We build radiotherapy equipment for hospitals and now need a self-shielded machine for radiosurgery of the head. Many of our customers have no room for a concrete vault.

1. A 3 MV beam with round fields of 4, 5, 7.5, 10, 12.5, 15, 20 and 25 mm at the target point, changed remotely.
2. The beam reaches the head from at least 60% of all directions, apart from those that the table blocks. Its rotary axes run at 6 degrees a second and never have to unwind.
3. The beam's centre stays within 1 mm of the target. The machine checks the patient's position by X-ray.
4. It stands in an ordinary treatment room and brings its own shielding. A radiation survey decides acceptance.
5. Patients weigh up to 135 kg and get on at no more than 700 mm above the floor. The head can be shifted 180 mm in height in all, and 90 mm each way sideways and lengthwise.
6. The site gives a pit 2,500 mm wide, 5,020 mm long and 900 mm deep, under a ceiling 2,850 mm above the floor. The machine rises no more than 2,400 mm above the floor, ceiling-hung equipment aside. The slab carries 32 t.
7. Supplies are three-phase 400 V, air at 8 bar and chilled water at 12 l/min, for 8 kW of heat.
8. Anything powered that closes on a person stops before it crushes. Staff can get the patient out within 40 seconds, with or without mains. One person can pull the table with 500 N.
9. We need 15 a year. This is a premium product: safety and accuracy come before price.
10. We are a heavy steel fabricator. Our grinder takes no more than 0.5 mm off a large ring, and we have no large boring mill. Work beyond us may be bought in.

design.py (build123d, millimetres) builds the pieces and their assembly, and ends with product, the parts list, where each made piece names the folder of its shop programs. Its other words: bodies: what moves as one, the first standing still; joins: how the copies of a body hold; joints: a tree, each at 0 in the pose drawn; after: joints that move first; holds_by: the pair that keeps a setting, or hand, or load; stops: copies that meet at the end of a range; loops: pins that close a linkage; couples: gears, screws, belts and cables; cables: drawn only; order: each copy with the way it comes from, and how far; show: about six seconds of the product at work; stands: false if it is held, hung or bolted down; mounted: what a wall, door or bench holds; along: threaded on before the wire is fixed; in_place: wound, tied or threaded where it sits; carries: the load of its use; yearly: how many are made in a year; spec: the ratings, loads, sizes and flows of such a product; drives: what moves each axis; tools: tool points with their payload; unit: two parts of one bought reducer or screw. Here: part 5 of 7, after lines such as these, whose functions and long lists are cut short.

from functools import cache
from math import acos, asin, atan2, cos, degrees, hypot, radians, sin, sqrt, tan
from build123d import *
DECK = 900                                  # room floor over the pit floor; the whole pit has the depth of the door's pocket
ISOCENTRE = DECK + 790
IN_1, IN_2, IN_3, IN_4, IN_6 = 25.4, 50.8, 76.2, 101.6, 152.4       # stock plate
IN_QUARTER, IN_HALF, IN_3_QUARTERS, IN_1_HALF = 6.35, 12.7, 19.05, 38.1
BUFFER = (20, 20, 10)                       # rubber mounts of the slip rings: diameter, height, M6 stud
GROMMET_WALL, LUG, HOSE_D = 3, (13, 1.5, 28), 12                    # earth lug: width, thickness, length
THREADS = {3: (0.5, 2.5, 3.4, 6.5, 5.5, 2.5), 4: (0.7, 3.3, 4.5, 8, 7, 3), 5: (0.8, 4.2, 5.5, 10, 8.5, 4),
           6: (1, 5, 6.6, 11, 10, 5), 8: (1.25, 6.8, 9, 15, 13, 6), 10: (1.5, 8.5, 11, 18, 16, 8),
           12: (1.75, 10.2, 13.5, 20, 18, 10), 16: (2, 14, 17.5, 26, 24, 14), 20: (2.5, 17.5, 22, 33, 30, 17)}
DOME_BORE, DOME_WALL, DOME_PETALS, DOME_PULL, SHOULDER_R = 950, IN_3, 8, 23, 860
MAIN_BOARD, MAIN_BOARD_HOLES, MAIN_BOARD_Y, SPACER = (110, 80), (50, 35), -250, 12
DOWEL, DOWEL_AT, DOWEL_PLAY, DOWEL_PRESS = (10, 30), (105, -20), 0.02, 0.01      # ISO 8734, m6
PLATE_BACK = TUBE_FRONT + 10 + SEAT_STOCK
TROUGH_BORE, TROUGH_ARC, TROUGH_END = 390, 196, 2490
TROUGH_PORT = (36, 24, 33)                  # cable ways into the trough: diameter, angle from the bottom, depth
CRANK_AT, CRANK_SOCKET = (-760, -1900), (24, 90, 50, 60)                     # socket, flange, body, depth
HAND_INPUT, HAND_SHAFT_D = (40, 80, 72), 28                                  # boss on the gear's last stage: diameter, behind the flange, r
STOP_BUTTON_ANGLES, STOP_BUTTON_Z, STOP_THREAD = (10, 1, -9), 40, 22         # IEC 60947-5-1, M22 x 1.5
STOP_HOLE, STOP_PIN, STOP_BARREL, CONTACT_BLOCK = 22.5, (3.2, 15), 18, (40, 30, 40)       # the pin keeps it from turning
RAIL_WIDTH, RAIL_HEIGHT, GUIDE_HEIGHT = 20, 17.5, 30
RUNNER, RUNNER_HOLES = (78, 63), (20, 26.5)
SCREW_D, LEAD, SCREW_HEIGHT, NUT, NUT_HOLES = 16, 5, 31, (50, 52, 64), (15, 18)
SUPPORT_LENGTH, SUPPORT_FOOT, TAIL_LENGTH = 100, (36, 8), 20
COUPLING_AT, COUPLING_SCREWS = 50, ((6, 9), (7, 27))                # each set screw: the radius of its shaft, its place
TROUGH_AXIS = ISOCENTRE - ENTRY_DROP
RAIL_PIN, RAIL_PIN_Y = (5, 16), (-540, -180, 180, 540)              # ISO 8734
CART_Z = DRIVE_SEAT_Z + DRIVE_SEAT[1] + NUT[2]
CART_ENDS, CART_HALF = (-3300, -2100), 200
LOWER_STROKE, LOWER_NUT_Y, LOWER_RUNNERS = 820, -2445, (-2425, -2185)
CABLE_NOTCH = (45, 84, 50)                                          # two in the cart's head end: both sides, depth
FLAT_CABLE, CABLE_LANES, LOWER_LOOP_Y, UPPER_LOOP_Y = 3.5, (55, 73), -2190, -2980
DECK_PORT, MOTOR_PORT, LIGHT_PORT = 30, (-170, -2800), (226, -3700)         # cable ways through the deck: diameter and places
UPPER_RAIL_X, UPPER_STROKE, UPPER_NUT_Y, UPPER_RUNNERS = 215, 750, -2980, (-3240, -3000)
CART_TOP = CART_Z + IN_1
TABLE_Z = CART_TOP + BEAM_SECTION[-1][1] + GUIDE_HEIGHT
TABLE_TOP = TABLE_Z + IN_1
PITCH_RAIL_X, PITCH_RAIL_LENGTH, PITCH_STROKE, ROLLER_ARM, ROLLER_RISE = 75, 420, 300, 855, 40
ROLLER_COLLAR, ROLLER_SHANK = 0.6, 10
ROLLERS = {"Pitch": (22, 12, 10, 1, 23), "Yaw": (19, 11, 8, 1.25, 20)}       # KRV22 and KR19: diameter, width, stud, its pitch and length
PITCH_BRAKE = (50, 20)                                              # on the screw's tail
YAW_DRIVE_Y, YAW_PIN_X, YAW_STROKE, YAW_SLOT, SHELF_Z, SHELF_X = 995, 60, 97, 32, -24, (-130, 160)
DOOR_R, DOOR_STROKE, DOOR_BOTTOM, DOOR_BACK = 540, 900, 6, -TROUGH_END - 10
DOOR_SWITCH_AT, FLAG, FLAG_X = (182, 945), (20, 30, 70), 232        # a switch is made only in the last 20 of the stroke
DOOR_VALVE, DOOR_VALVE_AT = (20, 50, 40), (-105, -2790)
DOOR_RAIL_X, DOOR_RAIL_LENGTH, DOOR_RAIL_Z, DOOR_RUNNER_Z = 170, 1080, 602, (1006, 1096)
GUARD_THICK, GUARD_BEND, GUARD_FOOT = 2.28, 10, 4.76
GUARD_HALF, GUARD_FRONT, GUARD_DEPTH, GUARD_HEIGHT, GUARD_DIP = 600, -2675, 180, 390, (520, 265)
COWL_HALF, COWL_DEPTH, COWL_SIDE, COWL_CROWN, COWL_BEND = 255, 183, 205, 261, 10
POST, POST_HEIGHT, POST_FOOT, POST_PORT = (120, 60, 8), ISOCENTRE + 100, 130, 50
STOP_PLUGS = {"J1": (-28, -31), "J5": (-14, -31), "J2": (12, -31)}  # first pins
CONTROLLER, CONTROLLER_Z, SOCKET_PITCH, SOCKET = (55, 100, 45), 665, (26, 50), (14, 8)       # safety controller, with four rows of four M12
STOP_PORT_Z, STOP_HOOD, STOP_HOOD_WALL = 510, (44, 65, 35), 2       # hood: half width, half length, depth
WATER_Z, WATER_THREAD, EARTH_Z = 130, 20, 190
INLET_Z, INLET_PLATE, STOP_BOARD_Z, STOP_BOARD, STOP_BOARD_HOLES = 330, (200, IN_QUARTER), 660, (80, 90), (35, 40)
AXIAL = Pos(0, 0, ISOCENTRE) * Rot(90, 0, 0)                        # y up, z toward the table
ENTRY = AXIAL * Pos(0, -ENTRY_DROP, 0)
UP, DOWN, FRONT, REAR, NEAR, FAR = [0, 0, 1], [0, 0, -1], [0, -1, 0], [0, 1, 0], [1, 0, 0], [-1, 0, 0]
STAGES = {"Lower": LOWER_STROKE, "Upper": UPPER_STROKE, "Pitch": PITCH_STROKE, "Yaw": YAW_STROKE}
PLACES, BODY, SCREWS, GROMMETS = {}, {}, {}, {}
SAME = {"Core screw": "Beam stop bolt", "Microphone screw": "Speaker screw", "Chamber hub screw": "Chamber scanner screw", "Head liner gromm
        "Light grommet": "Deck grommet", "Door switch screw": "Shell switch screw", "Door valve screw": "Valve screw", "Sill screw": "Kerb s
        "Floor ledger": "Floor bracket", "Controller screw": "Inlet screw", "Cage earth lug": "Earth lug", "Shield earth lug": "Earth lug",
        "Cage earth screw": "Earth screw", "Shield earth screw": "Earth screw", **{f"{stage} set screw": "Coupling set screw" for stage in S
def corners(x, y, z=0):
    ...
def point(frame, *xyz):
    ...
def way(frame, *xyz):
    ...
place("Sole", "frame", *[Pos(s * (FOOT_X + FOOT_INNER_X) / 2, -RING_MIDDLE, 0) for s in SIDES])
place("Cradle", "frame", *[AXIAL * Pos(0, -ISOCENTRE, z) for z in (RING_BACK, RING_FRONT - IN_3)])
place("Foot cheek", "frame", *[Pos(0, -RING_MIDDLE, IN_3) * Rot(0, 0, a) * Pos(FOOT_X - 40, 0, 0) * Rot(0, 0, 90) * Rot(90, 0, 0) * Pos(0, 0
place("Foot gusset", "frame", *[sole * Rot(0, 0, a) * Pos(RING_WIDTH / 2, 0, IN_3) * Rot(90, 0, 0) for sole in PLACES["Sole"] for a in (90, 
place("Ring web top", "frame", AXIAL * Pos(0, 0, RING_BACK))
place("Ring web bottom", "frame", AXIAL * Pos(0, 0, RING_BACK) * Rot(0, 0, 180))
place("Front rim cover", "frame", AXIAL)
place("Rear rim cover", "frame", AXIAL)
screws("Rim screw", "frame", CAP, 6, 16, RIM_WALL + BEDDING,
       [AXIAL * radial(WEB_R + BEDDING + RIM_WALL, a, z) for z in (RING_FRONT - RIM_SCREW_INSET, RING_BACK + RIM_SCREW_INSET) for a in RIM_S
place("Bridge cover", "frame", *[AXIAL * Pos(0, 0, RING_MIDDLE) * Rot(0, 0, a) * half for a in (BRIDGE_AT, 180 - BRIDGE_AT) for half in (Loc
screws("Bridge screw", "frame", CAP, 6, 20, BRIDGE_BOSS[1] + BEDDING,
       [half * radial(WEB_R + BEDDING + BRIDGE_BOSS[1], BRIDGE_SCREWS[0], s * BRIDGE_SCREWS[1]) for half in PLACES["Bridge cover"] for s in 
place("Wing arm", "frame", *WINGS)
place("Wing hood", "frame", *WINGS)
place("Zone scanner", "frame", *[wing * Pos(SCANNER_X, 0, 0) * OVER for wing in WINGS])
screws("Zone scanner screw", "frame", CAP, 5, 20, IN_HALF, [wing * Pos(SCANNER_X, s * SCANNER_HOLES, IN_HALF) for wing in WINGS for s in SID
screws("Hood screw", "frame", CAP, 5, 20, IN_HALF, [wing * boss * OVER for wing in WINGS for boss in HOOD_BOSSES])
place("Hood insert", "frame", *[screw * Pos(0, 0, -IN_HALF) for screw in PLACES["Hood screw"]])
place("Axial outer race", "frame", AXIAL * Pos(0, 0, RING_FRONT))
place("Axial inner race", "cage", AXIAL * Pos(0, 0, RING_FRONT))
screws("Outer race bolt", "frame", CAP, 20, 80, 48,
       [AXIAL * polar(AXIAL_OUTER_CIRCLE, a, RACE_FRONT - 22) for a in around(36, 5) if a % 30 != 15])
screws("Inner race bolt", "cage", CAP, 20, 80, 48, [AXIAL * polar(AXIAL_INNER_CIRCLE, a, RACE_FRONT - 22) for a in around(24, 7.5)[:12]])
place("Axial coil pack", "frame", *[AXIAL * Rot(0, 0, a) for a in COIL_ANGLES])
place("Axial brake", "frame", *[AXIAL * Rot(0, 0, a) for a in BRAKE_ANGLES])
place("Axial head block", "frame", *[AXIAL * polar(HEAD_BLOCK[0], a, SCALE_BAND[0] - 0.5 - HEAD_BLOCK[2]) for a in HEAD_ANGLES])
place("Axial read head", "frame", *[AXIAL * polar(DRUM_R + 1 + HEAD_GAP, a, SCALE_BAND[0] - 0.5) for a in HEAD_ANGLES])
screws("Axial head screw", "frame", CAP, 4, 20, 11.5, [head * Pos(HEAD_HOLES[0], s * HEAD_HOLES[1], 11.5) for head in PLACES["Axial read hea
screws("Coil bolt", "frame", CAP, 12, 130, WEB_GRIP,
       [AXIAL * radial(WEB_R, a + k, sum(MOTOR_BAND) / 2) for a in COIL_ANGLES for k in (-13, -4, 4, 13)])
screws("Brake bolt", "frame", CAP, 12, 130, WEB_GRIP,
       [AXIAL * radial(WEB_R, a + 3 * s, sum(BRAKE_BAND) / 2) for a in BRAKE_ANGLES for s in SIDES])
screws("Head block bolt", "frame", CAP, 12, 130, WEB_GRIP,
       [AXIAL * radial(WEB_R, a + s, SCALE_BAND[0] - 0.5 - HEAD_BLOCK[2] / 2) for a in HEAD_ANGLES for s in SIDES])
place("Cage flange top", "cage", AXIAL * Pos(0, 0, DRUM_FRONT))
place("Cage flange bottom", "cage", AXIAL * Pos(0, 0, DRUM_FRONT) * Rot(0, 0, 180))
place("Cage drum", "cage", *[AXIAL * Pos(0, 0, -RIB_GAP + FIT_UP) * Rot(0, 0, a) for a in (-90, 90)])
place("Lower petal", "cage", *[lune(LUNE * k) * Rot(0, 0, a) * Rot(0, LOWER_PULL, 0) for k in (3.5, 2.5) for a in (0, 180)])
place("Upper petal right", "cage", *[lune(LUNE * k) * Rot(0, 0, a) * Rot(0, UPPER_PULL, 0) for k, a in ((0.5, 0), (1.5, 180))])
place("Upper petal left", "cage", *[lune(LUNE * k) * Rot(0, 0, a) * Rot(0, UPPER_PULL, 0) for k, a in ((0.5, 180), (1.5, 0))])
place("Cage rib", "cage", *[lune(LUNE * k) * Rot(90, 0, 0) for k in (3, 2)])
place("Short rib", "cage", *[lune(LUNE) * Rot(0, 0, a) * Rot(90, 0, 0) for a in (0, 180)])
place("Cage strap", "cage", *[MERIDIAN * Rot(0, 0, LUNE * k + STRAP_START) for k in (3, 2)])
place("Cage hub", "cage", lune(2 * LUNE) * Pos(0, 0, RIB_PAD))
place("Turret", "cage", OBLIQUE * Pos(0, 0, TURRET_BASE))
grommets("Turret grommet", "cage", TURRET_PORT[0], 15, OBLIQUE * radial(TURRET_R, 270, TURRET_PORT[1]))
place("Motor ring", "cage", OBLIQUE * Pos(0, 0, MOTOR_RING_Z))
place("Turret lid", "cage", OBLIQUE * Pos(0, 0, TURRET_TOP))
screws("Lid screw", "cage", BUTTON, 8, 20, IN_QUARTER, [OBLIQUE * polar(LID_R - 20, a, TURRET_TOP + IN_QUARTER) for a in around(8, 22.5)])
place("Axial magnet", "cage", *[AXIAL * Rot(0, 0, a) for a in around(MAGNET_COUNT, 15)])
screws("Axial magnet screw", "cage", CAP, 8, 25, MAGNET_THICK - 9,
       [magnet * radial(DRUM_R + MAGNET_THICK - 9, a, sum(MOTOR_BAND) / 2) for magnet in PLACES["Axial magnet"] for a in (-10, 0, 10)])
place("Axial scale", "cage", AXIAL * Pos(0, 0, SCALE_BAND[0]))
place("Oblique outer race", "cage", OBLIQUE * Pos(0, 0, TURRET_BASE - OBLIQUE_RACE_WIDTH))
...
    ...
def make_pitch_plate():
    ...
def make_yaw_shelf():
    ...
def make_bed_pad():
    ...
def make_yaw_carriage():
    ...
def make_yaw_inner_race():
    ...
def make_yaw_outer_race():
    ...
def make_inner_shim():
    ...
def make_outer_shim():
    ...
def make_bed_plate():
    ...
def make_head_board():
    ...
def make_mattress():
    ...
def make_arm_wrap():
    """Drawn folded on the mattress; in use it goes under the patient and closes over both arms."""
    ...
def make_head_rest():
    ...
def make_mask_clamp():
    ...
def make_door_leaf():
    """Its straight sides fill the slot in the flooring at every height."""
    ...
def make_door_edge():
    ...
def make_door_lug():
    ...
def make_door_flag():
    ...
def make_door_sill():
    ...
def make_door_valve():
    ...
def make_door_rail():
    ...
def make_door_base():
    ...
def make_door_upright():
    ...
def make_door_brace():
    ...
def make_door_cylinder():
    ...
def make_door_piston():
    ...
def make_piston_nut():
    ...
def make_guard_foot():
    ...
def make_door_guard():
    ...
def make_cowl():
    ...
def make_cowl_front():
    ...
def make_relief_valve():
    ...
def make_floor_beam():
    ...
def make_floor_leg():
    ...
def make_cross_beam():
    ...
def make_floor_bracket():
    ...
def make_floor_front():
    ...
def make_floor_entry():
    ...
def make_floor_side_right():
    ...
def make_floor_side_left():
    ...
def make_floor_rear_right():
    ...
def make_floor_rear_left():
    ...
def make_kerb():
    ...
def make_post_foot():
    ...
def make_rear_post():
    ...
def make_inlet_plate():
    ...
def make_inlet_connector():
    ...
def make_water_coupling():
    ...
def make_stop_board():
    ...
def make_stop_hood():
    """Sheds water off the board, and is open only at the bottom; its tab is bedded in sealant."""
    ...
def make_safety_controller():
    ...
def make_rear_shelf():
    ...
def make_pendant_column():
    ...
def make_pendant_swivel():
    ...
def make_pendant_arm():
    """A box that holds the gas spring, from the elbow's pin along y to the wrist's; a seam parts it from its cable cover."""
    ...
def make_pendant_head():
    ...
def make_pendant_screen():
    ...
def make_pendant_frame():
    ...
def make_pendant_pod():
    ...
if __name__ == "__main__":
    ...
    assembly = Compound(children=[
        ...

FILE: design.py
        *[at * make_grommet("Turret grommet") for at in PLACES["Turret grommet"]],  # Turret grommet
        *[at * make_motor_ring() for at in PLACES["Motor ring"]],  # Motor ring
        *[at * make_turret_lid() for at in PLACES["Turret lid"]],  # Turret lid
        *[at * make_screw("Lid screw") for at in PLACES["Lid screw"]],  # Lid screw
        *[at * make_axial_magnet() for at in PLACES["Axial magnet"]],  # Axial magnet
        *[at * make_screw("Axial magnet screw") for at in PLACES["Axial magnet screw"]],  # Axial magnet screw
        *[at * make_axial_scale() for at in PLACES["Axial scale"]],  # Axial scale
        *[at * make_oblique_outer_race() for at in PLACES["Oblique outer race"]],  # Oblique outer race
        *[at * make_oblique_inner_race() for at in PLACES["Oblique inner race"]],  # Oblique inner race
        *[at * make_oblique_scale() for at in PLACES["Oblique scale"]],  # Oblique scale
        *[at * make_screw("Turret bolt") for at in PLACES["Turret bolt"]],  # Turret bolt
        *[at * make_screw("Shield bolt") for at in PLACES["Shield bolt"]],  # Shield bolt
        *[at * make_oblique_coil_pack() for at in PLACES["Oblique coil pack"]],  # Oblique coil pack
        *[at * make_oblique_brake() for at in PLACES["Oblique brake"]],  # Oblique brake
        *[at * make_oblique_drive() for at in PLACES["Oblique drive"]],  # Oblique drive
        *[at * make_read_head() for at in PLACES["Oblique read head"]],  # Oblique read head
        *[at * make_oblique_head_post() for at in PLACES["Oblique head post"]],  # Oblique head post
        *[at * make_screw("Oblique head screw") for at in PLACES["Oblique head screw"]],  # Oblique head screw
        *[at * make_screw("Head post screw") for at in PLACES["Head post screw"]],  # Head post screw
        *[at * make_screw("Oblique coil screw") for at in PLACES["Oblique coil screw"]],  # Oblique coil screw
        *[at * make_screw("Oblique brake screw") for at in PLACES["Oblique brake screw"]],  # Oblique brake screw
        *[at * make_screw("Oblique drive screw") for at in PLACES["Oblique drive screw"]],  # Oblique drive screw
        *[at * make_axial_slip_rotor() for at in PLACES["Axial slip rotor"]],  # Axial slip rotor
        *[at * make_axial_slip_stator() for at in PLACES["Axial slip stator"]],  # Axial slip stator
        *[at * make_screw("Slip rotor screw") for at in PLACES["Slip rotor screw"]],  # Slip rotor screw
        *[at * make_shield_barrel() for at in PLACES["Shield barrel"]],  # Shield barrel
        *[at * make_shield_petal() for at in PLACES["Shield petal"]],  # Shield petal
        *[at * make_shield_shoulder() for at in PLACES["Shield shoulder"]],  # Shield shoulder
        *[at * make_shield_top() for at in PLACES["Shield top"]],  # Shield top
        *[at * make_shield_crown() for at in PLACES["Shield crown"]],  # Shield crown
        *[at * make_linac_block() for at in PLACES["Linac block"]],  # Linac block
        *[at * make_backscatter_block() for at in PLACES["Backscatter block"]],  # Backscatter block
        *[at * make_beam_stop_face() for at in PLACES["Beam stop face"]],  # Beam stop face
        *[at * make_screw("Beam stop bolt") for at in PLACES["Beam stop bolt"] + PLACES["Core screw"]],  # Beam stop bolt
        *[at * make_beam_stop_core() for at in PLACES["Beam stop core"]],  # Beam stop core
        *[at * make_beam_stop_back() for at in PLACES["Beam stop back"]],  # Beam stop back
        *[at * make_trim_weight() for at in PLACES["Trim weight"]],  # Trim weight
        *[at * make_shield_lip() for at in PLACES["Shield lip"]],  # Shield lip
        *[at * make_centring_ring() for at in PLACES["Centring ring"]],  # Centring ring
        *[at * make_liner_right() for at in PLACES["Liner right"]],  # Liner right
        *[at * make_liner_left() for at in PLACES["Liner left"]],  # Liner left
        *[at * make_liner_roof() for at in PLACES["Liner roof"]],  # Liner roof
        *[at * make_grommet("Roof grommet") for at in PLACES["Roof grommet"] + PLACES["Head liner grommet"]],  # Roof grommet
        *[at * make_port_sleeve() for at in PLACES["Port sleeve"]],  # Port sleeve
        *[at * make_port_lamp() for at in PLACES["Port lamp"]],  # Port lamp
        *[at * make_screw("Liner screw") for at in PLACES["Liner screw"]],  # Liner screw
        *[at * make_screw("Roof screw") for at in PLACES["Roof screw"]],  # Roof screw
        *[at * make_kv_panel() for at in PLACES["kV panel"]],  # kV panel
        *[at * make_screw("kV panel screw") for at in PLACES["kV panel screw"]],  # kV panel screw
        *[at * make_mv_detector() for at in PLACES["MV detector"]],  # MV detector
        *[at * make_screw("MV detector screw") for at in PLACES["MV detector screw"]],  # MV detector screw
        *[at * make_scanner_bracket() for at in PLACES["Scanner bracket"]],  # Scanner bracket
        *[at * make_screw("Scanner bracket screw") for at in PLACES["Scanner bracket screw"]],  # Scanner bracket screw
        *[at * make_chamber_scanner() for at in PLACES["Chamber scanner"]],  # Chamber scanner
        *[at * make_screw("Chamber scanner screw") for at in PLACES["Chamber scanner screw"] + PLACES["Chamber hub screw"]],  # Chamber scanner screw
        *[at * make_speaker() for at in PLACES["Speaker"]],  # Speaker
        *[at * make_screw("Speaker screw") for at in PLACES["Speaker screw"] + PLACES["Microphone screw"]],  # Speaker screw
        *[at * make_microphone() for at in PLACES["Microphone"]],  # Microphone
        *[at * make_head_liner() for at in PLACES["Head liner"]],  # Head liner
        *[at * make_liner_spacer() for at in PLACES["Liner spacer"]],  # Liner spacer
        *[at * make_screw("Head liner screw") for at in PLACES["Head liner screw"]],  # Head liner screw
        *[at * make_oblique_magnet() for at in PLACES["Oblique magnet"]],  # Oblique magnet
        *[at * make_screw("Oblique magnet screw") for at in PLACES["Oblique magnet screw"]],  # Oblique magnet screw
        *[at * make_modulator() for at in PLACES["Modulator"]],  # Modulator
        *[at * make_screw("Modulator screw") for at in PLACES["Modulator screw"]],  # Modulator screw
        *[at * make_chamber_hub() for at in PLACES["Chamber hub"]],  # Chamber hub
        *[at * make_cap_leg() for at in PLACES["Cap leg"]],  # Cap leg
        *[at * make_hole_cap() for at in PLACES["Hole cap"]],  # Hole cap
        *[at * make_screw("Cap bolt") for at in PLACES["Cap bolt"]],  # Cap bolt
        *[at * make_dose_monitor() for at in PLACES["Dose monitor"]],  # Dose monitor
        *[at * make_screw("Dose monitor screw") for at in PLACES["Dose monitor screw"]],  # Dose monitor screw
        *[at * make_magnetron() for at in PLACES["Magnetron"]],  # Magnetron
        *[at * make_screw("Magnetron screw") for at in PLACES["Magnetron screw"]],  # Magnetron screw
        *[at * make_collimator_board() for at in PLACES["Collimator board"]],  # Collimator board
        *[at * make_board_spacer() for at in PLACES["Main board spacer"]],  # Main board spacer
        *[at * make_screw("Main board screw") for at in PLACES["Main board screw"]],  # Main board screw
        *[at * make_oblique_slip_rotor() for at in PLACES["Oblique slip rotor"]],  # Oblique slip rotor
        *[at * make_oblique_slip_stator() for at in PLACES["Oblique slip stator"]],  # Oblique slip stator
        *[at * make_screw("Top rotor screw") for at in PLACES["Top rotor screw"]],  # Top rotor screw
        *[at * make_screw("Top stator screw") for at in PLACES["Top stator screw"]],  # Top stator screw
        *[at * make_buffer("Top buffer", "Top stator screw") for at in PLACES["Top buffer"]],  # Top buffer
        *[at * make_shield_tube() for at in PLACES["Shield tube"]],  # Shield tube
        *[at * make_shield_flange() for at in PLACES["Shield flange"]],  # Shield flange
        *[at * make_wing_plate() for at in PLACES["Wing plate"]],  # Wing plate
        *[at * make_screw("Shield clamp bolt") for at in PLACES["Shield clamp bolt"]],  # Shield clamp bolt
        *[at * make_counterweight() for at in PLACES["Counterweight"]],  # Counterweight
        *[at * make_screw("Counterweight bolt") for at in PLACES["Counterweight bolt"]],  # Counterweight bolt
        *[at * make_kv_tube() for at in PLACES["kV tube"]],  # kV tube
        *[at * make_screw("kV tube screw") for at in PLACES["kV tube screw"]],  # kV tube screw
        *[at * make_kv_shield() for at in PLACES["kV shield"]],  # kV shield
        *[at * make_screw("kV shield bolt") for at in PLACES["kV shield bolt"]],  # kV shield bolt
        *[at * make_kv_generator() for at in PLACES["kV generator"]],  # kV generator
        *[at * make_screw("kV generator screw") for at in PLACES["kV generator screw"]],  # kV generator screw
        *[at * make_collimator_base() for at in PLACES["Collimator base"]],  # Collimator base
        *[at * make_collimator_dome() for at in PLACES["Collimator dome"]],  # Collimator dome
        *[at * make_dome_cap() for at in PLACES["Dome cap"]],  # Dome cap
        *[at * make_screw("Dome cap screw") for at in PLACES["Dome cap screw"]],  # Dome cap screw
        *[at * make_linac() for at in PLACES["Linac"]],  # Linac
        *[at * make_ion_chamber() for at in PLACES["Ion chamber"]],  # Ion chamber
        *[at * make_beam_mirror() for at in PLACES["Beam mirror"]],  # Beam mirror
        *[at * make_dowel(*DOWEL) for at in PLACES["Dome dowel"]],  # Dome dowel
        *[at * make_collimator_washer() for at in PLACES["Collimator washer"]],  # Collimator washer
        *[at * make_screw("Collimator bolt") for at in PLACES["Collimator bolt"]],  # Collimator bolt
        *[at * make_aiming_lug() for at in PLACES["Aiming lug"]],  # Aiming lug
        *[at * make_screw("Aiming screw") for at in PLACES["Aiming screw"]],  # Aiming screw
        *[at * make_screw("Linac screw") for at in PLACES["Linac screw"]],  # Linac screw
        *[at * make_screw("Dome screw") for at in PLACES["Dome screw"]],  # Dome screw
        *[at * make_screw("Step screw") for at in PLACES["Step screw"]],  # Step screw
        *[at * make_screw("Ion chamber screw") for at in PLACES["Ion chamber screw"]],  # Ion chamber screw
        *[at * make_collimator_wheel() for at in PLACES["Collimator wheel"]],  # Collimator wheel
        *[at * make_wheel_tape() for at in PLACES["Wheel tape"]],  # Wheel tape
        *[at * make_wheel_shaft() for at in PLACES["Wheel shaft"]],  # Wheel shaft
        *[at * make_wheel_bushing() for at in PLACES["Wheel bushing"]],  # Wheel bushing
        *[at * make_wheel_coupling() for at in PLACES["Wheel coupling"]],  # Wheel coupling
        *[at * make_screw("Coupling set screw") for use in ("Coupling", *STAGES) for at in PLACES[f"{use} set screw"]],  # Coupling set screw
        *[at * make_gear_bracket() for at in PLACES["Gear bracket"]],  # Gear bracket
        *[at * make_screw("Gear bracket screw") for at in PLACES["Gear bracket screw"]],  # Gear bracket screw
        *[at * make_wheel_gear_housing() for at in PLACES["Wheel gear housing"]],  # Wheel gear housing
        *[at * make_wheel_flexspline() for at in PLACES["Wheel flexspline"]],  # Wheel flexspline
        *[at * make_wheel_wave_generator() for at in PLACES["Wheel wave generator"]],  # Wheel wave generator
        *[at * make_wheel_motor_stator() for at in PLACES["Wheel motor stator"]],  # Wheel motor stator
        *[at * make_wheel_motor_rotor() for at in PLACES["Wheel motor rotor"]],  # Wheel motor rotor
        *[at * make_screw("Wheel gear screw") for at in PLACES["Wheel gear screw"]],  # Wheel gear screw
        *[at * make_screw("Wheel motor screw") for at in PLACES["Wheel motor screw"]],  # Wheel motor screw
        *[at * make_screw("Wave generator set screw") for at in PLACES["Wave generator set screw"]],  # Wave generator set screw
        *[at * make_wheel_read_head() for at in PLACES["Wheel read head"]],  # Wheel read head
        *[at * make_screw("Wheel head screw") for at in PLACES["Wheel head screw"]],  # Wheel head screw
        *[at * make_patient_camera() for at in PLACES["Patient camera"]],  # Patient camera
        *[at * make_screw("Camera screw") for at in PLACES["Camera screw"]],  # Camera screw
        *[at * make_laser_saddle() for at in PLACES["Laser saddle"]],  # Laser saddle
        *[at * make_alignment_laser() for at in PLACES["Alignment laser"]],  # Alignment laser
        *[at * make_screw("Saddle screw") for at in PLACES["Saddle screw"]],  # Saddle screw
        *[at * make_entry_ring() for at in PLACES["Entry ring"]],  # Entry ring
        *[at * make_screw("Entry ring bolt") for at in PLACES["Entry ring bolt"]],  # Entry ring bolt
        *[at * make_entry_arm() for at in PLACES["Entry arm"]],  # Entry arm
        *[at * make_entry_plate() for at in PLACES["Entry plate"]],  # Entry plate
        *[at * make_trough() for at in PLACES["Trough"]],  # Trough
        *[at * make_switch_post() for at in PLACES["Switch post"]],  # Switch post
        *[at * make_shell_switch() for at in PLACES["Shell switch"]],  # Shell switch
        *[at * make_screw("Shell switch screw") for at in PLACES["Shell switch screw"] + PLACES["Door switch screw"]],  # Shell switch screw
        *[at * make_shell_inner_race() for at in PLACES["Shell inner race"]],  # Shell inner race
        *[at * make_shell_gear_race() for at in PLACES["Shell gear race"]],  # Shell gear race
        *[at * make_screw("Shell race bolt") for at in PLACES["Shell race bolt"]],  # Shell race bolt
        *[at * make_shell_flange() for at in PLACES["Shell flange"]],  # Shell flange
        *[at * make_shell() for at in PLACES["Shell"]],  # Shell
        *[at * make_shell_end_ring() for at in PLACES["Shell end ring"]],  # Shell end ring
        *[at * make_shell_edge() for at in PLACES["Shell edge"]],  # Shell edge
        *[at * make_edge_receiver() for at in PLACES["Edge receiver"]],  # Edge receiver
        *[at * make_screw("Receiver screw") for at in PLACES["Receiver screw"]],  # Receiver screw
        *[at * make_screw("Shell bolt") for at in PLACES["Shell bolt"]],  # Shell bolt
        *[at * make_shell_gearmotor() for at in PLACES["Shell gearmotor"]],  # Shell gearmotor
        *[at * make_shell_gearmotor_shaft() for at in PLACES["Shell gearmotor shaft"]],  # Shell gearmotor shaft
        *[at * make_screw("Gearmotor bolt") for at in PLACES["Gearmotor bolt"]],  # Gearmotor bolt
        *[at * make_pinion() for at in PLACES["Pinion"]],  # Pinion
        *[at * make_pinion_key() for at in PLACES["Pinion key"]],  # Pinion key
        *[at * make_pinion_washer() for at in PLACES["Pinion washer"]],  # Pinion washer
        *[at * make_screw("Pinion screw") for at in PLACES["Pinion screw"]],  # Pinion screw
        *[at * make_panel_a() for at in PLACES["Panel A"]],  # Panel A
        *[at * make_panel_b() for at in PLACES["Panel B"]],  # Panel B
        *[at * make_panel_c() for at in PLACES["Panel C"]],  # Panel C
        *[at * make_panel_d() for at in PLACES["Panel D"]],  # Panel D
        *[at * make_panel_e() for at in PLACES["Panel E"]],  # Panel E
        *[at * make_sight_panel() for at in PLACES["Sight panel"]],  # Sight panel
        *[at * make_sight_panel_left() for at in PLACES["Sight panel left"]],  # Sight panel left
        *[at * make_screw("Panel screw") for at in PLACES["Panel screw"]],  # Panel screw
        *[at * make_hoop_a() for at in PLACES["Hoop A"]],  # Hoop A
        *[at * make_hoop_b() for at in PLACES["Hoop B"]],  # Hoop B
        *[at * make_hoop_c() for at in PLACES["Hoop C"]],  # Hoop C
        *[at * make_hoop_d() for at in PLACES["Hoop D"]],  # Hoop D
        *[at * make_screw("Hoop screw") for at in PLACES["Hoop screw"]],  # Hoop screw
        *[at * make_cover_rib() for at in PLACES["Cover rib"]],  # Cover rib
        *[at * make_rib_spacer() for at in PLACES["Rib spacer"]],  # Rib spacer
        *[at * make_screw("Cover rib screw") for at in PLACES["Cover rib screw"]],  # Cover rib screw

        *[at * make_portal_collar() for at in PLACES["Portal collar"]],  # Portal collar
        *[at * make_portal_plate() for at in PLACES["Portal plate"]],  # Portal plate
        *[at * make_screw("Portal screw") for at in PLACES["Portal screw"]],  # Portal screw
        *[at * make_grommet("Portal grommet") for at in PLACES["Portal grommet"]],  # Portal grommet
        *[at * make_portal_led_ring() for at in PLACES["Portal LED ring"]],  # Portal LED ring
        *[at * make_diffuser() for at in PLACES["Diffuser"]],  # Diffuser
        *[at * make_screw("Diffuser screw") for at in PLACES["Diffuser screw"]],  # Diffuser screw
        *[at * make_stop_knob() for at in PLACES["Stop knob"]],  # Stop knob
        *[at * make_stop_button() for at in PLACES["Stop button"]],  # Stop button
        *[at * make_release_button() for at in PLACES["Release button"]],  # Release button
        *[at * make_contact_block() for at in PLACES["Contact block"]],  # Contact block
        *[at * make_drive_seat() for at in PLACES["Drive seat"]],  # Drive seat
        *[at * make_rail_seat() for at in PLACES["Rail seat"]],  # Rail seat
        *[at * make_dowel(*RAIL_PIN) for at in PLACES["Rail pin"]],  # Rail pin
        *[at * make_cart_rail() for at in PLACES["Lower rail"]],  # Lower rail
        *[at * make_runner() for at in PLACES["Lower runner"]],  # Lower runner
        *[at * make_screw("Lower rail screw") for at in PLACES["Lower rail screw"]],  # Lower rail screw
        *[at * make_screw("Lower runner screw") for at in PLACES["Lower runner screw"]],  # Lower runner screw
        *[at * make_screw_support() for at in PLACES["Lower support"]],  # Lower support
        *[at * make_tail_bearing() for at in PLACES["Lower tail bearing"]],  # Lower tail bearing
        *[at * make_ball_screw(LOWER_STROKE) for at in PLACES["Lower ball screw"]],  # Lower ball screw
        *[at * make_ball_nut() for at in PLACES["Lower ball nut"]],  # Lower ball nut
        *[at * make_screw_coupling() for at in PLACES["Lower coupling"]],  # Lower coupling
        *[at * make_servo_stator() for at in PLACES["Lower motor stator"]],  # Lower motor stator
        *[at * make_servo_rotor() for at in PLACES["Lower motor rotor"]],  # Lower motor rotor
        *[at * make_screw("Lower motor screw") for at in PLACES["Lower motor screw"]],  # Lower motor screw
        *[at * make_screw("Lower support screw") for at in PLACES["Lower support screw"]],  # Lower support screw
        *[at * make_screw("Lower nut screw") for at in PLACES["Lower nut screw"]],  # Lower nut screw
        *[at * make_cart_floor() for at in PLACES["Cart floor"]],  # Cart floor
        *[at * make_cart_beam() for at in PLACES["Cart beam"]],  # Cart beam
        *[at * make_cable_tray() for at in PLACES["Cable tray"]],  # Cable tray
        *[at * make_cart_rail() for at in PLACES["Upper rail"]],  # Upper rail
        *[at * make_runner() for at in PLACES["Upper runner"]],  # Upper runner
        *[at * make_screw("Upper rail screw") for at in PLACES["Upper rail screw"]],  # Upper rail screw
        *[at * make_screw("Upper runner screw") for at in PLACES["Upper runner screw"]],  # Upper runner screw
        *[at * make_screw_support() for at in PLACES["Upper support"]],  # Upper support
        *[at * make_tail_bearing() for at in PLACES["Upper tail bearing"]],  # Upper tail bearing
        *[at * make_ball_screw(UPPER_STROKE) for at in PLACES["Upper ball screw"]],  # Upper ball screw
        *[at * make_ball_nut() for at in PLACES["Upper ball nut"]],  # Upper ball nut
        *[at * make_screw_coupling() for at in PLACES["Upper coupling"]],  # Upper coupling
        *[at * make_servo_stator() for at in PLACES["Upper motor stator"]],  # Upper motor stator
        *[at * make_servo_rotor() for at in PLACES["Upper motor rotor"]],  # Upper motor rotor
        *[at * make_screw("Upper motor screw") for at in PLACES["Upper motor screw"]],  # Upper motor screw
        *[at * make_screw("Upper support screw") for at in PLACES["Upper support screw"]],  # Upper support screw
        *[at * make_screw("Upper nut screw") for at in PLACES["Upper nut screw"]],  # Upper nut screw
        *[at * make_nut_riser() for at in PLACES["Nut riser"]],  # Nut riser
        *[at * make_table_deck() for at in PLACES["Table deck"]],  # Table deck
        *[at * make_table_side() for at in PLACES["Table side"]],  # Table side
        *[at * make_edge_strip() for at in PLACES["Edge strip"]],  # Edge strip
        *[at * make_screw("Edge strip screw") for at in PLACES["Edge strip screw"]],  # Edge strip screw
        *[at * make_table_end() for at in PLACES["Table end"]],  # Table end
        *[at * make_table_keel() for at in PLACES["Table keel"]],  # Table keel
        *[at * make_table_handle() for at in PLACES["Table handle"]],  # Table handle
        *[at * make_table_light() for at in PLACES["Table light"]],  # Table light
        *[at * make_table_edge() for at in PLACES["Table edge"]],  # Table edge
        *[at * make_grommet("Deck grommet") for at in PLACES["Deck grommet"] + PLACES["Light grommet"]],  # Deck grommet
        *[at * make_pivot_lug() for at in PLACES["Pivot lug"]],  # Pivot lug
        *[at * make_pivot_bushing() for at in PLACES["Pivot bushing"]],  # Pivot bushing
        *[at * make_pivot_screw() for at in PLACES["Pivot screw"]],  # Pivot screw
        *[at * make_pitch_rail() for at in PLACES["Pitch rail"]],  # Pitch rail
        *[at * make_runner() for at in PLACES["Pitch runner"]],  # Pitch runner
        *[at * make_screw("Pitch rail screw") for at in PLACES["Pitch rail screw"]],  # Pitch rail screw
        *[at * make_screw("Pitch runner screw") for at in PLACES["Pitch runner screw"]],  # Pitch runner screw
        *[at * make_screw_support() for at in PLACES["Pitch support"]],  # Pitch support
        *[at * make_pitch_tail_bearing() for at in PLACES["Pitch tail bearing"]],  # Pitch tail bearing
        *[at * make_ball_screw(PITCH_STROKE, TAIL_LENGTH + PITCH_BRAKE[1] - 2) for at in PLACES["Pitch ball screw"]],  # Pitch ball screw
        *[at * make_ball_nut() for at in PLACES["Pitch ball nut"]],  # Pitch ball nut
        *[at * make_screw_coupling() for at in PLACES["Pitch coupling"]],  # Pitch coupling
        *[at * make_servo_stator() for at in PLACES["Pitch motor stator"]],  # Pitch motor stator
        *[at * make_servo_rotor() for at in PLACES["Pitch motor rotor"]],  # Pitch motor rotor
        *[at * make_screw("Pitch motor screw") for at in PLACES["Pitch motor screw"]],  # Pitch motor screw
        *[at * make_screw("Pitch support screw") for at in PLACES["Pitch support screw"]],  # Pitch support screw
        *[at * make_screw("Pitch nut screw") for at in PLACES["Pitch nut screw"]],  # Pitch nut screw
        *[at * make_pitch_carriage() for at in PLACES["Pitch carriage"]],  # Pitch carriage
        *[at * make_pitch_brake() for at in PLACES["Pitch brake"]],  # Pitch brake
        *[at * make_screw("Pitch brake screw") for at in PLACES["Pitch brake screw"]],  # Pitch brake screw
        *[at * make_roller("Pitch") for at in PLACES["Pitch roller"]],  # Pitch roller
        *[at * make_ramp() for at in PLACES["Ramp"]],  # Ramp
        *[at * make_pitch_beam() for at in PLACES["Pitch beam"]],  # Pitch beam
        *[at * make_pitch_plate() for at in PLACES["Pitch plate"]],  # Pitch plate
        *[at * make_yaw_shelf() for at in PLACES["Yaw shelf"]],  # Yaw shelf
        *[at * make_bed_pad() for at in PLACES["Bed pad"]],  # Bed pad
        *[at * make_screw("Pad screw") for at in PLACES["Pad screw"]],  # Pad screw
        *[at * make_screw_support() for at in PLACES["Yaw support"]],  # Yaw support
        *[at * make_tail_bearing() for at in PLACES["Yaw tail bearing"]],  # Yaw tail bearing
        *[at * make_ball_screw(YAW_STROKE) for at in PLACES["Yaw ball screw"]],  # Yaw ball screw
        *[at * make_ball_nut() for at in PLACES["Yaw ball nut"]],  # Yaw ball nut
        *[at * make_screw_coupling() for at in PLACES["Yaw coupling"]],  # Yaw coupling
        *[at * make_servo_stator() for at in PLACES["Yaw motor stator"]],  # Yaw motor stator
        *[at * make_servo_rotor() for at in PLACES["Yaw motor rotor"]],  # Yaw motor rotor
        *[at * make_screw("Yaw motor screw") for at in PLACES["Yaw motor screw"]],  # Yaw motor screw
        *[at * make_screw("Yaw support screw") for at in PLACES["Yaw support screw"]],  # Yaw support screw
        *[at * make_screw("Yaw nut screw") for at in PLACES["Yaw nut screw"]],  # Yaw nut screw
        *[at * make_yaw_rail() for at in PLACES["Yaw rail"]],  # Yaw rail
        *[at * make_runner() for at in PLACES["Yaw runner"]],  # Yaw runner
        *[at * make_screw("Yaw rail screw") for at in PLACES["Yaw rail screw"]],  # Yaw rail screw
        *[at * make_screw("Yaw runner screw") for at in PLACES["Yaw runner screw"]],  # Yaw runner screw
        *[at * make_yaw_carriage() for at in PLACES["Yaw carriage"]],  # Yaw carriage
        *[at * make_roller("Yaw") for at in PLACES["Yaw roller"]],  # Yaw roller
        *[at * make_yaw_inner_race() for at in PLACES["Yaw inner race"]],  # Yaw inner race
        *[at * make_yaw_outer_race() for at in PLACES["Yaw outer race"]],  # Yaw outer race
        *[at * make_inner_shim() for at in PLACES["Inner shim"]],  # Inner shim
        *[at * make_outer_shim() for at in PLACES["Outer shim"]],  # Outer shim
        *[at * make_screw("Yaw race screw") for at in PLACES["Yaw race screw"]],  # Yaw race screw
        *[at * make_bed_plate() for at in PLACES["Bed plate"]],  # Bed plate
        *[at * make_screw("Bed screw") for at in PLACES["Bed screw"]],  # Bed screw
        *[at * make_head_board() for at in PLACES["Head board"]],  # Head board
        *[at * make_screw("Head board screw") for at in PLACES["Head board screw"]],  # Head board screw
        *[at * make_mattress() for at in PLACES["Mattress"]],  # Mattress
        *[at * make_arm_wrap() for at in PLACES["Arm wrap"]],  # Arm wrap
        *[at * make_head_rest() for at in PLACES["Head rest"]],  # Head rest
        *[at * make_mask_clamp() for at in PLACES["Mask clamp"]],  # Mask clamp
        *[at * make_screw("Mask clamp screw") for at in PLACES["Mask clamp screw"]],  # Mask clamp screw
        *[at * make_door_leaf() for at in PLACES["Door leaf"]],  # Door leaf
        *[at * make_door_edge() for at in PLACES["Door edge"]],  # Door edge
        *[at * make_door_lug() for at in PLACES["Door lug"]],  # Door lug
        *[at * make_door_flag() for at in PLACES["Door flag"]],  # Door flag
        *[at * make_shell_switch() for at in PLACES["Door switch"]],  # Door switch
        *[at * make_door_sill() for at in PLACES["Door sill"]],  # Door sill
        *[at * make_door_valve() for at in PLACES["Door valve"]],  # Door valve
        *[at * make_door_rail() for at in PLACES["Door rail"]],  # Door rail
        *[at * make_runner() for at in PLACES["Door runner"]],  # Door runner
        *[at * make_screw("Door rail screw") for at in PLACES["Door rail screw"]],  # Door rail screw
        *[at * make_screw("Door runner screw") for at in PLACES["Door runner screw"]],  # Door runner screw
        *[at * make_door_base() for at in PLACES["Door base"]],  # Door base
        *[at * make_door_upright() for at in PLACES["Door upright"]],  # Door upright
        *[at * make_door_brace() for at in PLACES["Door brace"]],  # Door brace
        *[at * make_door_cylinder() for at in PLACES["Door cylinder"]],  # Door cylinder
        *[at * make_door_piston() for at in PLACES["Door piston"]],  # Door piston
        *[at * make_screw("Cylinder bolt") for at in PLACES["Cylinder bolt"]],  # Cylinder bolt
        *[at * make_piston_nut() for at in PLACES["Piston nut"]],  # Piston nut
        *[at * make_guard_foot() for at in PLACES["Guard foot"]],  # Guard foot
        *[at * make_door_guard() for at in PLACES["Door guard"]],  # Door guard
        *[at * make_grommet("Guard grommet") for at in PLACES["Guard grommet"]],  # Guard grommet
        *[at * make_cowl() for at in PLACES["Cowl"]],  # Cowl
        *[at * make_cowl_front() for at in PLACES["Cowl front"]],  # Cowl front
        *[at * make_screw("Guard screw") for at in PLACES["Guard screw"]],  # Guard screw
        *[at * make_relief_valve() for at in PLACES["Relief valve"]],  # Relief valve
        *[at * make_screw("Valve screw") for at in PLACES["Valve screw"] + PLACES["Door valve screw"]],  # Valve screw
        *[at * make_floor_beam() for at in PLACES["Floor beam"]],  # Floor beam
        *[at * make_floor_leg() for at in PLACES["Floor leg"]],  # Floor leg
        *[at * make_cross_beam() for at in PLACES["Cross beam"]],  # Cross beam
        *[at * make_floor_bracket() for at in PLACES["Floor bracket"] + PLACES["Floor ledger"]],  # Floor bracket
        *[at * make_floor_front() for at in PLACES["Floor front"]],  # Floor front
        *[at * make_floor_entry() for at in PLACES["Floor entry"]],  # Floor entry
        *[at * make_floor_side_right() for at in PLACES["Floor side right"]],  # Floor side right
        *[at * make_floor_side_left() for at in PLACES["Floor side left"]],  # Floor side left
        *[at * make_floor_rear_right() for at in PLACES["Floor rear right"]],  # Floor rear right
        *[at * make_floor_rear_left() for at in PLACES["Floor rear left"]],  # Floor rear left
        *[at * make_screw("Floor screw") for at in PLACES["Floor screw"]],  # Floor screw
        *[at * make_kerb() for at in PLACES["Kerb"]],  # Kerb
        *[at * make_screw("Kerb screw") for at in PLACES["Kerb screw"] + PLACES["Sill screw"]],  # Kerb screw
        *[at * make_crank_socket() for at in PLACES["Crank socket"]],  # Crank socket
        *[at * make_screw("Crank socket screw") for at in PLACES["Crank socket screw"]],  # Crank socket screw
        *[at * make_post_foot() for at in PLACES["Post foot"]],  # Post foot
        *[at * make_rear_post() for at in PLACES["Rear post"]],  # Rear post
        *[at * make_screw("Slip stator screw") for at in PLACES["Slip stator screw"]],  # Slip stator screw
        *[at * make_buffer("Rear buffer", "Slip stator screw") for at in PLACES["Rear buffer"]],  # Rear buffer
        *[at * make_inlet_plate() for at in PLACES["Inlet plate"]],  # Inlet plate
        *[at * make_inlet_connector() for at in PLACES["Inlet connector"]],  # Inlet connector
        *[at * make_screw("Inlet screw") for at in PLACES["Inlet screw"] + PLACES["Controller screw"]],  # Inlet screw
        *[at * make_grommet("Post grommet") for at in PLACES["Post grommet"]],  # Post grommet
        *[at * make_water_coupling() for at in PLACES["Water coupling"]],  # Water coupling
        *[at * make_earth_lug() for at in PLACES["Earth lug"] + PLACES["Cage earth lug"] + PLACES["Shield earth lug"]],  # Earth lug
        *[at * make_screw("Earth screw") for at in PLACES["Earth screw"] + PLACES["Cage earth screw"] + PLACES["Shield earth screw"]],  # Earth screw
        *[at * make_stop_board() for at in PLACES["Stop board"]],  # Stop board
        *[at * make_board_spacer() for at in PLACES["Stop board spacer"]],  # Stop board spacer
        *[at * make_screw("Stop board screw") for at in PLACES["Stop board screw"]],  # Stop board screw
        *[at * make_stop_hood() for at in PLACES["Stop hood"]],  # Stop hood
        *[at * make_screw("Stop hood screw") for at in PLACES["Stop hood screw"]],  # Stop hood screw
        *[at * make_safety_controller() for at in PLACES["Safety controller"]],  # Safety controller
        *[at * make_rear_shelf() for at in PLACES["Rear shelf"]],  # Rear shelf
        *[at * make_zone_scanner() for at in PLACES["Rear scanner"]],  # Rear scanner
        *[at * make_screw("Rear scanner screw") for at in PLACES["Rear scanner screw"]],  # Rear scanner screw
        *[at * make_pendant_column() for at in PLACES["Pendant column"]],  # Pendant column
        *[at * make_pendant_swivel() for at in PLACES["Pendant swivel"]],  # Pendant swivel
        *[at * make_pendant_arm() for at in PLACES["Pendant arm"]],  # Pendant arm
        *[at * make_pendant_head() for at in PLACES["Pendant head"]],  # Pendant head
        *[at * make_pendant_screen() for at in PLACES["Pendant screen"]],  # Pendant screen
        *[at * make_pendant_frame() for at in PLACES["Pendant frame"]],  # Pendant frame
        *[at * make_screw("VESA screw") for at in PLACES["VESA screw"]],  # VESA screw
        *[at * make_screw("Pendant screw") for at in PLACES["Pendant screw"]],  # Pendant screw
        *[at * make_stop_button() for at in PLACES["Pendant stop"]],  # Pendant stop
        *[at * make_pendant_pod() for at in PLACES["Pendant pod"]],  # Pendant pod
        *[at * make_screw("Pod screw") for at in PLACES["Pod screw"]],  # Pod screw
        *[at * make_contact_block() for at in PLACES["Pendant contact block"]],  # Pendant contact block
    ])

# ---------------------------------------------------------------- product
STEEL, MILD, SHEET_STEEL = "structural steel S355", "mild steel S235", "steel DC01"
ALLOY, EXTRUDED, FORMED = "aluminium 6061-T6", "aluminium 6063-T6", "aluminium 5052-H32"
SCANNER, SAFETY_SWITCH = "safety laser scanner 24 V 7 W, two OSSD outputs", "inductive safety switch, block type, 24 V, two OSSD outputs"
SAFETY_EDGE = "pressure-sensitive safety edge with radio sender, EN ISO 13856-2, 25 of overtravel"
SHELL_DRIVE = "planetary servo gearmotor 400 V 0.75 kW, 160:1, 320 N m, with encoder, brake, and a hand input that declutches both, on the last 10:1 stage"
SPRING_ARM = "medical ceiling spring arm with gas spring, friction brakes and end stops in its three joints, and VESA 100 head"
TUNGSTEN = "tungsten heavy alloy ASTM B777 class 3, 18 g/cm3, sintered and finished to drawing"
BLACK, DARK, WHITE, PALE = "#1c1c1e paint", "#2b2c30 paint", "#ececea paint", "#d9d2d0 paint"


def made(name, material, finish, **more):
    return {name: {"folder": name.lower().replace(" ", "_"), "material": material, "finish": finish, **more}}


def bought(name, what, finish, material, grams, *tapped, threads=(), **more):
    """A bought piece; tapped names the screws that go into it."""
    found = list(threads)
    for screw in tapped:
        standard, d, length, grip = SCREWS[screw]
        found += [{"male": False, "d": d, "pitch": THREADS[d][0], "from": point(at, 0, 0, -grip), "to": point(at, 0, 0, -thread_end(screw))}
                  for at in [PLACES[name][0].inverse() * at for at in PLACES[screw][:len(PLACES[screw]) // len(PLACES[name])]]]
    return {name: {"bought": what, "finish": finish, "material": material, "grams": grams, **({"threads": found} if found else {}), **more}}


def stud_threads(stator, buffer):
    return [{"male": False, "d": 6, "pitch": 1, "from": point(at), "to": point(at, 0, 0, -BUFFER[2] - 2)} for at in studs(stator, buffer)]


def every(*names):
    """The copies of each set; those of a further set are numbered on from the sets before it."""
    copies = []
    for name in names:
        piece = SAME.get(name, name)
        sets = [piece, *[other for other in SAME if SAME[other] == piece]]
        before = sum(len(PLACES[other]) for other in sets[:sets.index(name)])
        copies += [f"{piece}-{before + k + 1}" for k in range(len(PLACES[name]))]
    return copies


def join(kind, a, b, *pairs):
    """Joins the copies of a to those of b: the numbered pairs, or all to one, or one to one."""
    count_a, count_b = len(PLACES[a]), len(PLACES[b])
    pairs = pairs or [(k % count_a + 1, k % count_b + 1) for k in range(max(count_a, count_b))]
    return [[every(a)[i - 1], every(b)[j - 1], kind] for i, j in pairs]


def put(names, from_, travel):
    """One step; a name with its number is that copy, any other stands for all its copies."""
    names = [names] if isinstance(names, str) else names
    return {"put": [copy for name in names for copy in (every(name) if name in PLACES else [name])], "from": from_, "travel": travel}


def each(name, travel, local=(0, 0, 1)):
    """One step for each copy, which comes in along a direction of its own."""
    return [put(copy, way(at, *local), travel) for copy, at in zip(every(name), PLACES[name])]


def tighten(*names, lift=None, then=None):
    """Screws go in along their axes, by lift; then is the move that brought them there, seen from their place."""
    steps = []
    for name in names:
        ways, travel = {}, lift or SCREWS[name][2] + 2
        for copy, at in zip(every(name), PLACES[name]):
            ways.setdefault(tuple(way(at, 0, 0, 1)), []).append(copy)
        for from_, copies in ways.items():
            out = then(from_) if callable(then) else then
            steps.append({"put": copies, "path": [[round(travel * v, 3) for v in from_], out]} if then else put(copies, list(from_), travel))
    return steps


def group(name, steps, from_=None, travel=None, path=None):
    last = {"put": [f"@{name}"], "path": path} if path else put(f"@{name}", from_, travel)
    return [{"group": name, "steps": steps}, last]


def move(frame, *xyz):
    return [round(v * hypot(*xyz), 2) for v in way(frame, *xyz)]


def cable(d, *points, finish="black rubber"):
    """A cable through points (body, frame, (x, y, z)); it runs from each toward the next."""
    spots = [Vector(point(frame, *xyz)) for body, frame, xyz in points]
    legs = [(b - a).normalized() for a, b in zip(spots, spots[1:])]
    ways = [legs[0], *[(a + b).normalized() for a, b in zip(legs, legs[1:])], legs[-1]]
    return {"d": d, "finish": finish,
            "through": [[p[0], [round(v, 1) for v in spot], [round(v, 3) for v in to]] for p, spot, to in zip(points, spots, ways)]}


def run(body, frame, *spots):
    return [(body, frame, xyz) for xyz in spots]


def on_ring(r, z, *angles):
    return [(r * cos(radians(a)), r * sin(radians(a)), z) for a in angles]


HALVES = [(k + 1, 2 * k // DOME_PETALS + 1) for k in range(DOME_PETALS)]
BUTTON_THREAD = [{"male": True, "d": STOP_THREAD, "pitch": 1.5, "from": [0, 0, 0], "to": [0, 0, -STOP_BARREL]}]
BLOCK_THREAD = [{"male": False, "d": STOP_THREAD, "pitch": 1.5, "from": [0, 0, 0], "to": [0, 0, 3 - STOP_BARREL]}]


BUFFER_STUD = [{"male": True, "d": 6, "pitch": 1, "from": [0, 0, 0], "to": [0, 0, -BUFFER[2]]}]
ROLLER_THREADS = {stage: [{"male": True, "d": stud, "pitch": pitch, "from": [0, 0, -ROLLER_SHANK], "to": [0, 0, -length]}]
                  for stage, (d, width, stud, pitch, length) in ROLLERS.items()}


def bought_guides(stage, length):
    unit = f"profile rail guide size 20, {length} long, flange runners with wipers"
    taps = [{"male": False, "d": 6, "pitch": 1, "from": point(at, 0, 0, GUIDE_HEIGHT), "to": point(at, 0, 0, GUIDE_HEIGHT - 12)} for at in corners(*RUNNER_HOLES)]
    return {**bought(f"{stage} rail", unit, "steel", "steel", round(2.2 * length)), **bought(f"{stage} runner", unit, "steel", "steel", 400, threads=taps)}


def bought_drive(stage):
    unit, motor = f"ball screw set 16 x 5, stroke {STAGES[stage]}, with nut housing and supports", "servomotor 60 mm, 230 V 400 W, 1.27 N m, with brake and safety-rated absolute encoder"
    taps = [{"male": False, "d": 5, "pitch": 0.8, "from": point(at, 0, 0, NUT[2]), "to": point(at, 0, 0, NUT[2] - 14)} for at in corners(*NUT_HOLES)]
    return {**bought(f"{stage} support", unit, "blackened steel", "steel", 1900, f"{stage} motor screw"),
            **bought(f"{stage} tail bearing", unit, "blackened steel", "steel", 330, *["Pitch brake screw"] * (stage == "Pitch")),
            **bought(f"{stage} ball screw", unit, "steel", "steel", round(1.45 * STAGES[stage]) + 220),
            **bought(f"{stage} ball nut", unit, "steel", "steel", 800, threads=taps),
            **bought(f"{stage} coupling", "bellows coupling 12 / 14, 4 N m, for set screws", "aluminium", "aluminium", 60,
                     threads=[{"male": False, "d": 5, "pitch": 0.8, "from": [16, 0, z], "to": [r, 0, z]} for r, z in COUPLING_SCREWS]),
            **bought(f"{stage} motor stator", motor, "black paint", "aluminium", 1300), **bought(f"{stage} motor rotor", motor, "steel", "steel", 450)}


def fit_guides(stage, from_, travel, slid=None, **screws_come):
    """Rails go in with their runners, which are slid along for the screws that they cover."""
    rails, runners = every(f"{stage} rail"), every(f"{stage} runner")
    sides = [[rail, *[copy for j, copy in enumerate(runners) if len(rails) * j // len(runners) == k]] for k, rail in enumerate(rails)]
    screwing = tighten(f"{stage} rail screw", **screws_come)
    if slid:
        covered = [copy for copy, at in zip(every(f"{stage} rail screw"), PLACES[f"{stage} rail screw"])
                   if any((at.position - runner.position).length < RUNNER[0] / 2 + 5 for runner in PLACES[f"{stage} runner"])]
        screwing = [{**screwing[0], "put": [copy for copy in screwing[0]["put"] if copy not in covered]},
                    {**screwing[0], "put": covered, "aside": {runner: slid for runner in runners}}]
    return [*[put(side, from_, travel) for side in sides], *screwing]


def fit_drive(stage, **how):
    axis = way(PLACES[f"{stage} ball screw"][0], 0, 0, 1)
    return [*group(f"{stage.lower()} drive", [
        put([f"{stage} {part}" for part in ("support", "tail bearing", "ball screw", "ball nut")], UP, 10), put(f"{stage} coupling", axis, 60),
        put([f"{stage} motor stator", f"{stage} motor rotor"], axis, 40), *tighten(f"{stage} motor screw"), *each(f"{stage} set screw", 30)], **how),
        *tighten(f"{stage} support screw", lift=70, then=how.get("path", [None])[-1])]


def screw_joint(stage, on):
    at = PLACES[f"{stage} ball screw"][0]
    return {"name": f"{stage.lower()} screw", "type": "hinge", "on": on, "moves": f"{stage.lower()} screw", "at": point(at, 0, 0, 18), "axis": way(at, 0, 0, 1)}


def screw_couple(stage, slide, sense):
    return {"follows": f"{stage.lower()} screw", "drive": slide, "ratio": sense * 360 / LEAD, "between": [f"{stage} ball screw-1", f"{stage} ball nut-1"], "unit": True}


def nut_stops(stage, slide, at_support, at_tail):
    return [{"joint": slide, "at": at, "between": [f"{stage} ball nut-1", f"{stage} {end}-1"]} for at, end in ((at_support, "support"), (at_tail, "tail bearing"))]


def servo_drive(joint, stage, rated, speed):
    return {"joint": joint, "by": [f"{stage} motor stator-1", f"{stage} motor rotor-1"], "rated": rated, "peak": 3 * rated, "speed": speed, "brake": True}


FLOORING = [name for name in PLACES if name.startswith("Floor") and name.split()[1] in ("front", "entry", "side", "rear")]


INLET_BACK = POST_Y + POST[1] + INLET_PLATE[1] - 20
BOARD_FACE = POST_Y + POST[2] + SPACER + 12
WORLD = Location()
EARTH_WIRE, WATER = "#8db82a plastic", {1: "blue rubber", -1: "red rubber"}


def fixed(*spots):
    return run("frame", WORLD, *spots)


def from_inlet(x, z):
    """Out of the inlet's back, through the post and down to the pit floor behind the ring."""
    return fixed((x, INLET_BACK, INLET_Z + z), (x, POST_Y - 40, INLET_Z + z), (4 * x, POST_Y - 300, 90 + z), (4 * x, 600, 90 + z))


def stop_plug(name):
    """From a plug down to the hood's open end."""
    x, z = -STOP_PLUGS[name][0] - 2, STOP_BOARD_Z + STOP_PLUGS[name][1]
    return fixed((x, BOARD_FACE - 3, z), (x, BOARD_FACE + 4, z - 14), (x, BOARD_FACE + 4, STOP_BOARD_Z - STOP_HOOD[1] - 4))


def to_the_pit(lane, z=0):
    """Down from the post's front, and along the pit floor to the ring."""
    return fixed((130 + 2 * lane, POST_Y - 350, 110 + z), (150 + 2 * lane, POST_Y - 550, 42 + z), (150 + 2 * lane, 600, 35 + z), (150 + 2 * lane, 400, 35 + z))


def from_controller(k):
    """Out of the k-th socket, and down in front of the lower rows."""
    (x, z), y, out = SOCKETS[k], POST_Y - CONTROLLER[2] - SOCKET[1], 32 + 9 * (k // 4)
    return fixed((x, y, CONTROLLER_Z + z), (x, y - 0.7 * out, CONTROLLER_Z + z - 0.3 * out), (x, y - out, CONTROLLER_Z + z - out), (x, y - out, STOP_PORT_Z + 36))


def into_the_post(k, x, z):
    """From a socket back through the grommet under the controller."""
    return [*from_controller(k), *fixed((0.7 * x + 0.3 * SOCKETS[k][0], POST_Y - 68, STOP_PORT_Z + z + 6), (x, POST_Y - 30, STOP_PORT_Z + z), (x, POST_Y + 12, STOP_PORT_Z + z))]


def up_the_channel(k, x, z, lane, *ends):
    """From a socket into the post, and up behind the stop board's hood."""
    y = POST_Y + POST[1] - 5
    return [*into_the_post(k, x, z), *fixed(((x + lane) / 2, y - 12, STOP_PORT_Z + z + 14), (lane, y, STOP_PORT_Z + 70), (lane, y, DECK), *ends)]


def round_the_door(side, lane, *ends):
    """Along the pit floor, past the side of the leaf, to the front of the door's base."""
    x = DOOR_R + 60 + lane
    return fixed(*[(side * a, y, z) for a, y, z in ((170 + lane, -1100, 25), (x - 60, -2000, 10), (x, -2400, 10), (x, -2650, 10), (x - 130, -2940 - lane, 10), (280, -3020 - lane, 15))], *ends)


def to_relief_valve(x, y, z):
    """From the top of the door's valve, up beside the cylinder and through the guard."""
    top = IN_1 + DOOR_VALVE[2]
    return fixed((DOOR_VALVE_AT[0], y, top), (DOOR_VALVE_AT[0], y, top + 80), (x, -2660, 700), (x, -2638, 880), (x, -2636, z - 45), (x, GUARD_FRONT, z), (x - 10, -2715, z),
                 (-170, y + 25, z), (50 + GUARD_THICK - COWL_HALF, y + 25, z))


def to_door_switch(side):
    """Over the door's base, and up the upright."""
    x, y = side * (DOOR_RAIL_X - 32), UPRIGHT_Y - IN_3_QUARTERS - 9
    return fixed((x, -2970, 34), *[(x, a, 34) for a in (-2920, -2880, -2720, -2680)], (x, y - 18, 60), *[(x, y, z) for z in (120, 160, 850, 890)], (x + 8 * side, y, 932),
                 (side * (DOOR_SWITCH_AT[0] - 12), y, DOOR_SWITCH_AT[1]))


def hand_shaft():
    """A half circle under the flooring, from the socket to the gearmotor."""
    a, b = Vector(*CRANK_AT, FLOOR_Z - CRANK_SOCKET[3]), Vector(point(GEARMOTOR, 0, -HAND_INPUT[2], -HAND_INPUT[1]))
    return fixed(*[tuple((a + b) / 2 + (a - b) / 2 * cos(radians(t)) - Vector(0, 0, (a - b).length / 2 * sin(radians(t)))) for t in (0, 6, *range(30, 180, 30), 174, 180)])


def water_up_the_post(side):
    x = side * (POST[0] / 2 - POST[2] - HOSE_D / 2 - 3)
    return fixed((x, WATER_Y, WATER_Z + 8), (x, POST_Y + 28, INLET_Z - 100), (x, POST_Y + 28, INLET_Z + 80), (x, POST_Y + 52, STOP_PORT_Z),
                 (x, POST_Y + 52, STOP_BOARD_Z - 60), (x, POST_Y + 52, STOP_BOARD_Z + 140), (side * 26, POST_Y + 45, ISOCENTRE - 200), (side * 24, POST_Y + 45, ISOCENTRE - 90),
                 (side * 10, POST_Y + 30, ISOCENTRE - 20), (side * 6.5, POST_Y + 12, ISOCENTRE - 13), (side * 6.5, SLIP_END, ISOCENTRE - 13))


def lug_end(name, k=0):
    return run(BODY[name], PLACES[name][k], (LUG[2] + 50, 0, 12), (LUG[2] - 3, 0, 5))


def up_the_post(x):
    y = POST_Y + POST[1] - 9
    return fixed((x, INLET_BACK, INLET_Z + 50), (x, INLET_BACK - 12, INLET_Z + 75), *[(x, y, z) for z in (INLET_Z + 170, INLET_Z + 260, ISOCENTRE - 180, ISOCENTRE - 90)],
                 (x, y - 14, ISOCENTRE - 15), (x, POST_Y, ISOCENTRE), (x, SLIP_END, ISOCENTRE))


def into_ring(angle, lane, *ends):
    """Along the back of the base ring and into its bore."""
    between = [270 + (angle - 270) * k / 3 for k in (1, 2)] if abs(angle - 270) > 20 else []
    return run("frame", AXIAL, *on_ring(1330 + lane, -330, *between), *on_ring(1270, -275, angle), *on_ring(1195, -250, angle), *on_ring(1166, -205, angle),
               *on_ring(1162, -100, angle), *ends)


def into_trough(side, lane):
    across, along = {0: (0, -7), -10: (-8, 3), 10: (8, 3)}[lane]       # side by side in the port
    z = PLATE_BACK + TROUGH_PORT[2] + along
    port = [spot for r in (560, 520, TROUGH_BORE + 25, TROUGH_BORE - 3) for spot in on_ring(r, z, 270 + side * TROUGH_PORT[1] + degrees(across / r))]
    return [*fixed((side * 90 + lane, -400, 60), (side * 130 + lane, -950, 70), (side * 150 + lane, -1150, 150), (side * 250 + lane, -z, 800)), *run("frame", ENTRY, *port)]


def to_table(side, lane):
    """Along the trough's floor, round a loop that rolls between drive seat and rail, and into a notch in the lower cart."""
    x, notch = CABLE_LANES[lane > 0], CART_ENDS[1] - CABLE_NOTCH[2]
    low, high = TROUGH_AXIS - sqrt((TROUGH_BORE - 4.5) ** 2 - x ** 2), CART_Z - 3
    r = (high - low) / 2
    along = ((150, -1286, 1212 + lane / 3), (120, -1274, 1212 + lane / 3), (x + 12, -1285, low + 30), (x, -1350, low + 1), (x, -1400, low), (x, -1450, low),
             (x, LOWER_LOOP_Y + LOWER_STROKE / 2, low))
    loop = *[(x, LOWER_LOOP_Y + y, low) for y in (60, 15)], *half_turn(x, LOWER_LOOP_Y, low, -r), (x, notch - 20, high), *half_turn(x, notch, high, IN_1 / 2 + 3)[:3]
    return [*into_trough(side, lane), *fixed(*[(side * a, y, z) for a, y, z in along]), *run("lower cart", WORLD, *[(side * a, y, z) for a, y, z in loop])]


def half_turn(x, y, low, r):
    """A loop that starts at the height low, and bulges by r along y."""
    return [(x, y + r * sin(radians(a)), low + abs(r) * (1 - cos(radians(a)))) for a in range(0, 181, 45)]

def under_the_deck(lane):
    """Back along the lower cart's floor, round a loop that rolls under the deck, and up through its grommet; the cable is folded where it turns sideways."""
    x, low, high, notch = -CABLE_LANES[lane > 0], CART_TOP + 3, TABLE_Z - 3, CART_ENDS[1] - CABLE_NOTCH[2]
    port_x, port_y = MOTOR_PORT[0], MOTOR_PORT[1] + lane / 2
    return [*to_table(-1, lane),
            *run("lower cart", WORLD, *half_turn(x, notch, CART_Z - 3, IN_1 / 2 + 3)[3:], *[(x, y, low) for y in (notch - 15, notch - 100, UPPER_LOOP_Y + UPPER_STROKE / 2)]),
            *run("upper cart", WORLD, *[(x, UPPER_LOOP_Y + y, low) for y in (60, 15)], *half_turn(x, UPPER_LOOP_Y, low, (low - high) / 2), (x, UPPER_LOOP_Y + 15, high),
                 (x, port_y - 80, high), (x - 30, port_y - 10, high - 6), (port_x + 22, port_y, TABLE_Z - 18), (port_x, port_y, TABLE_Z), (port_x, port_y, TABLE_TOP + 4),
                 (port_x + lane / 2, port_y - 20, TABLE_TOP + 22), *[(port_x + lane, y, TABLE_TOP + 4) for y in (port_y - 90, port_y - 130, -3220)])]
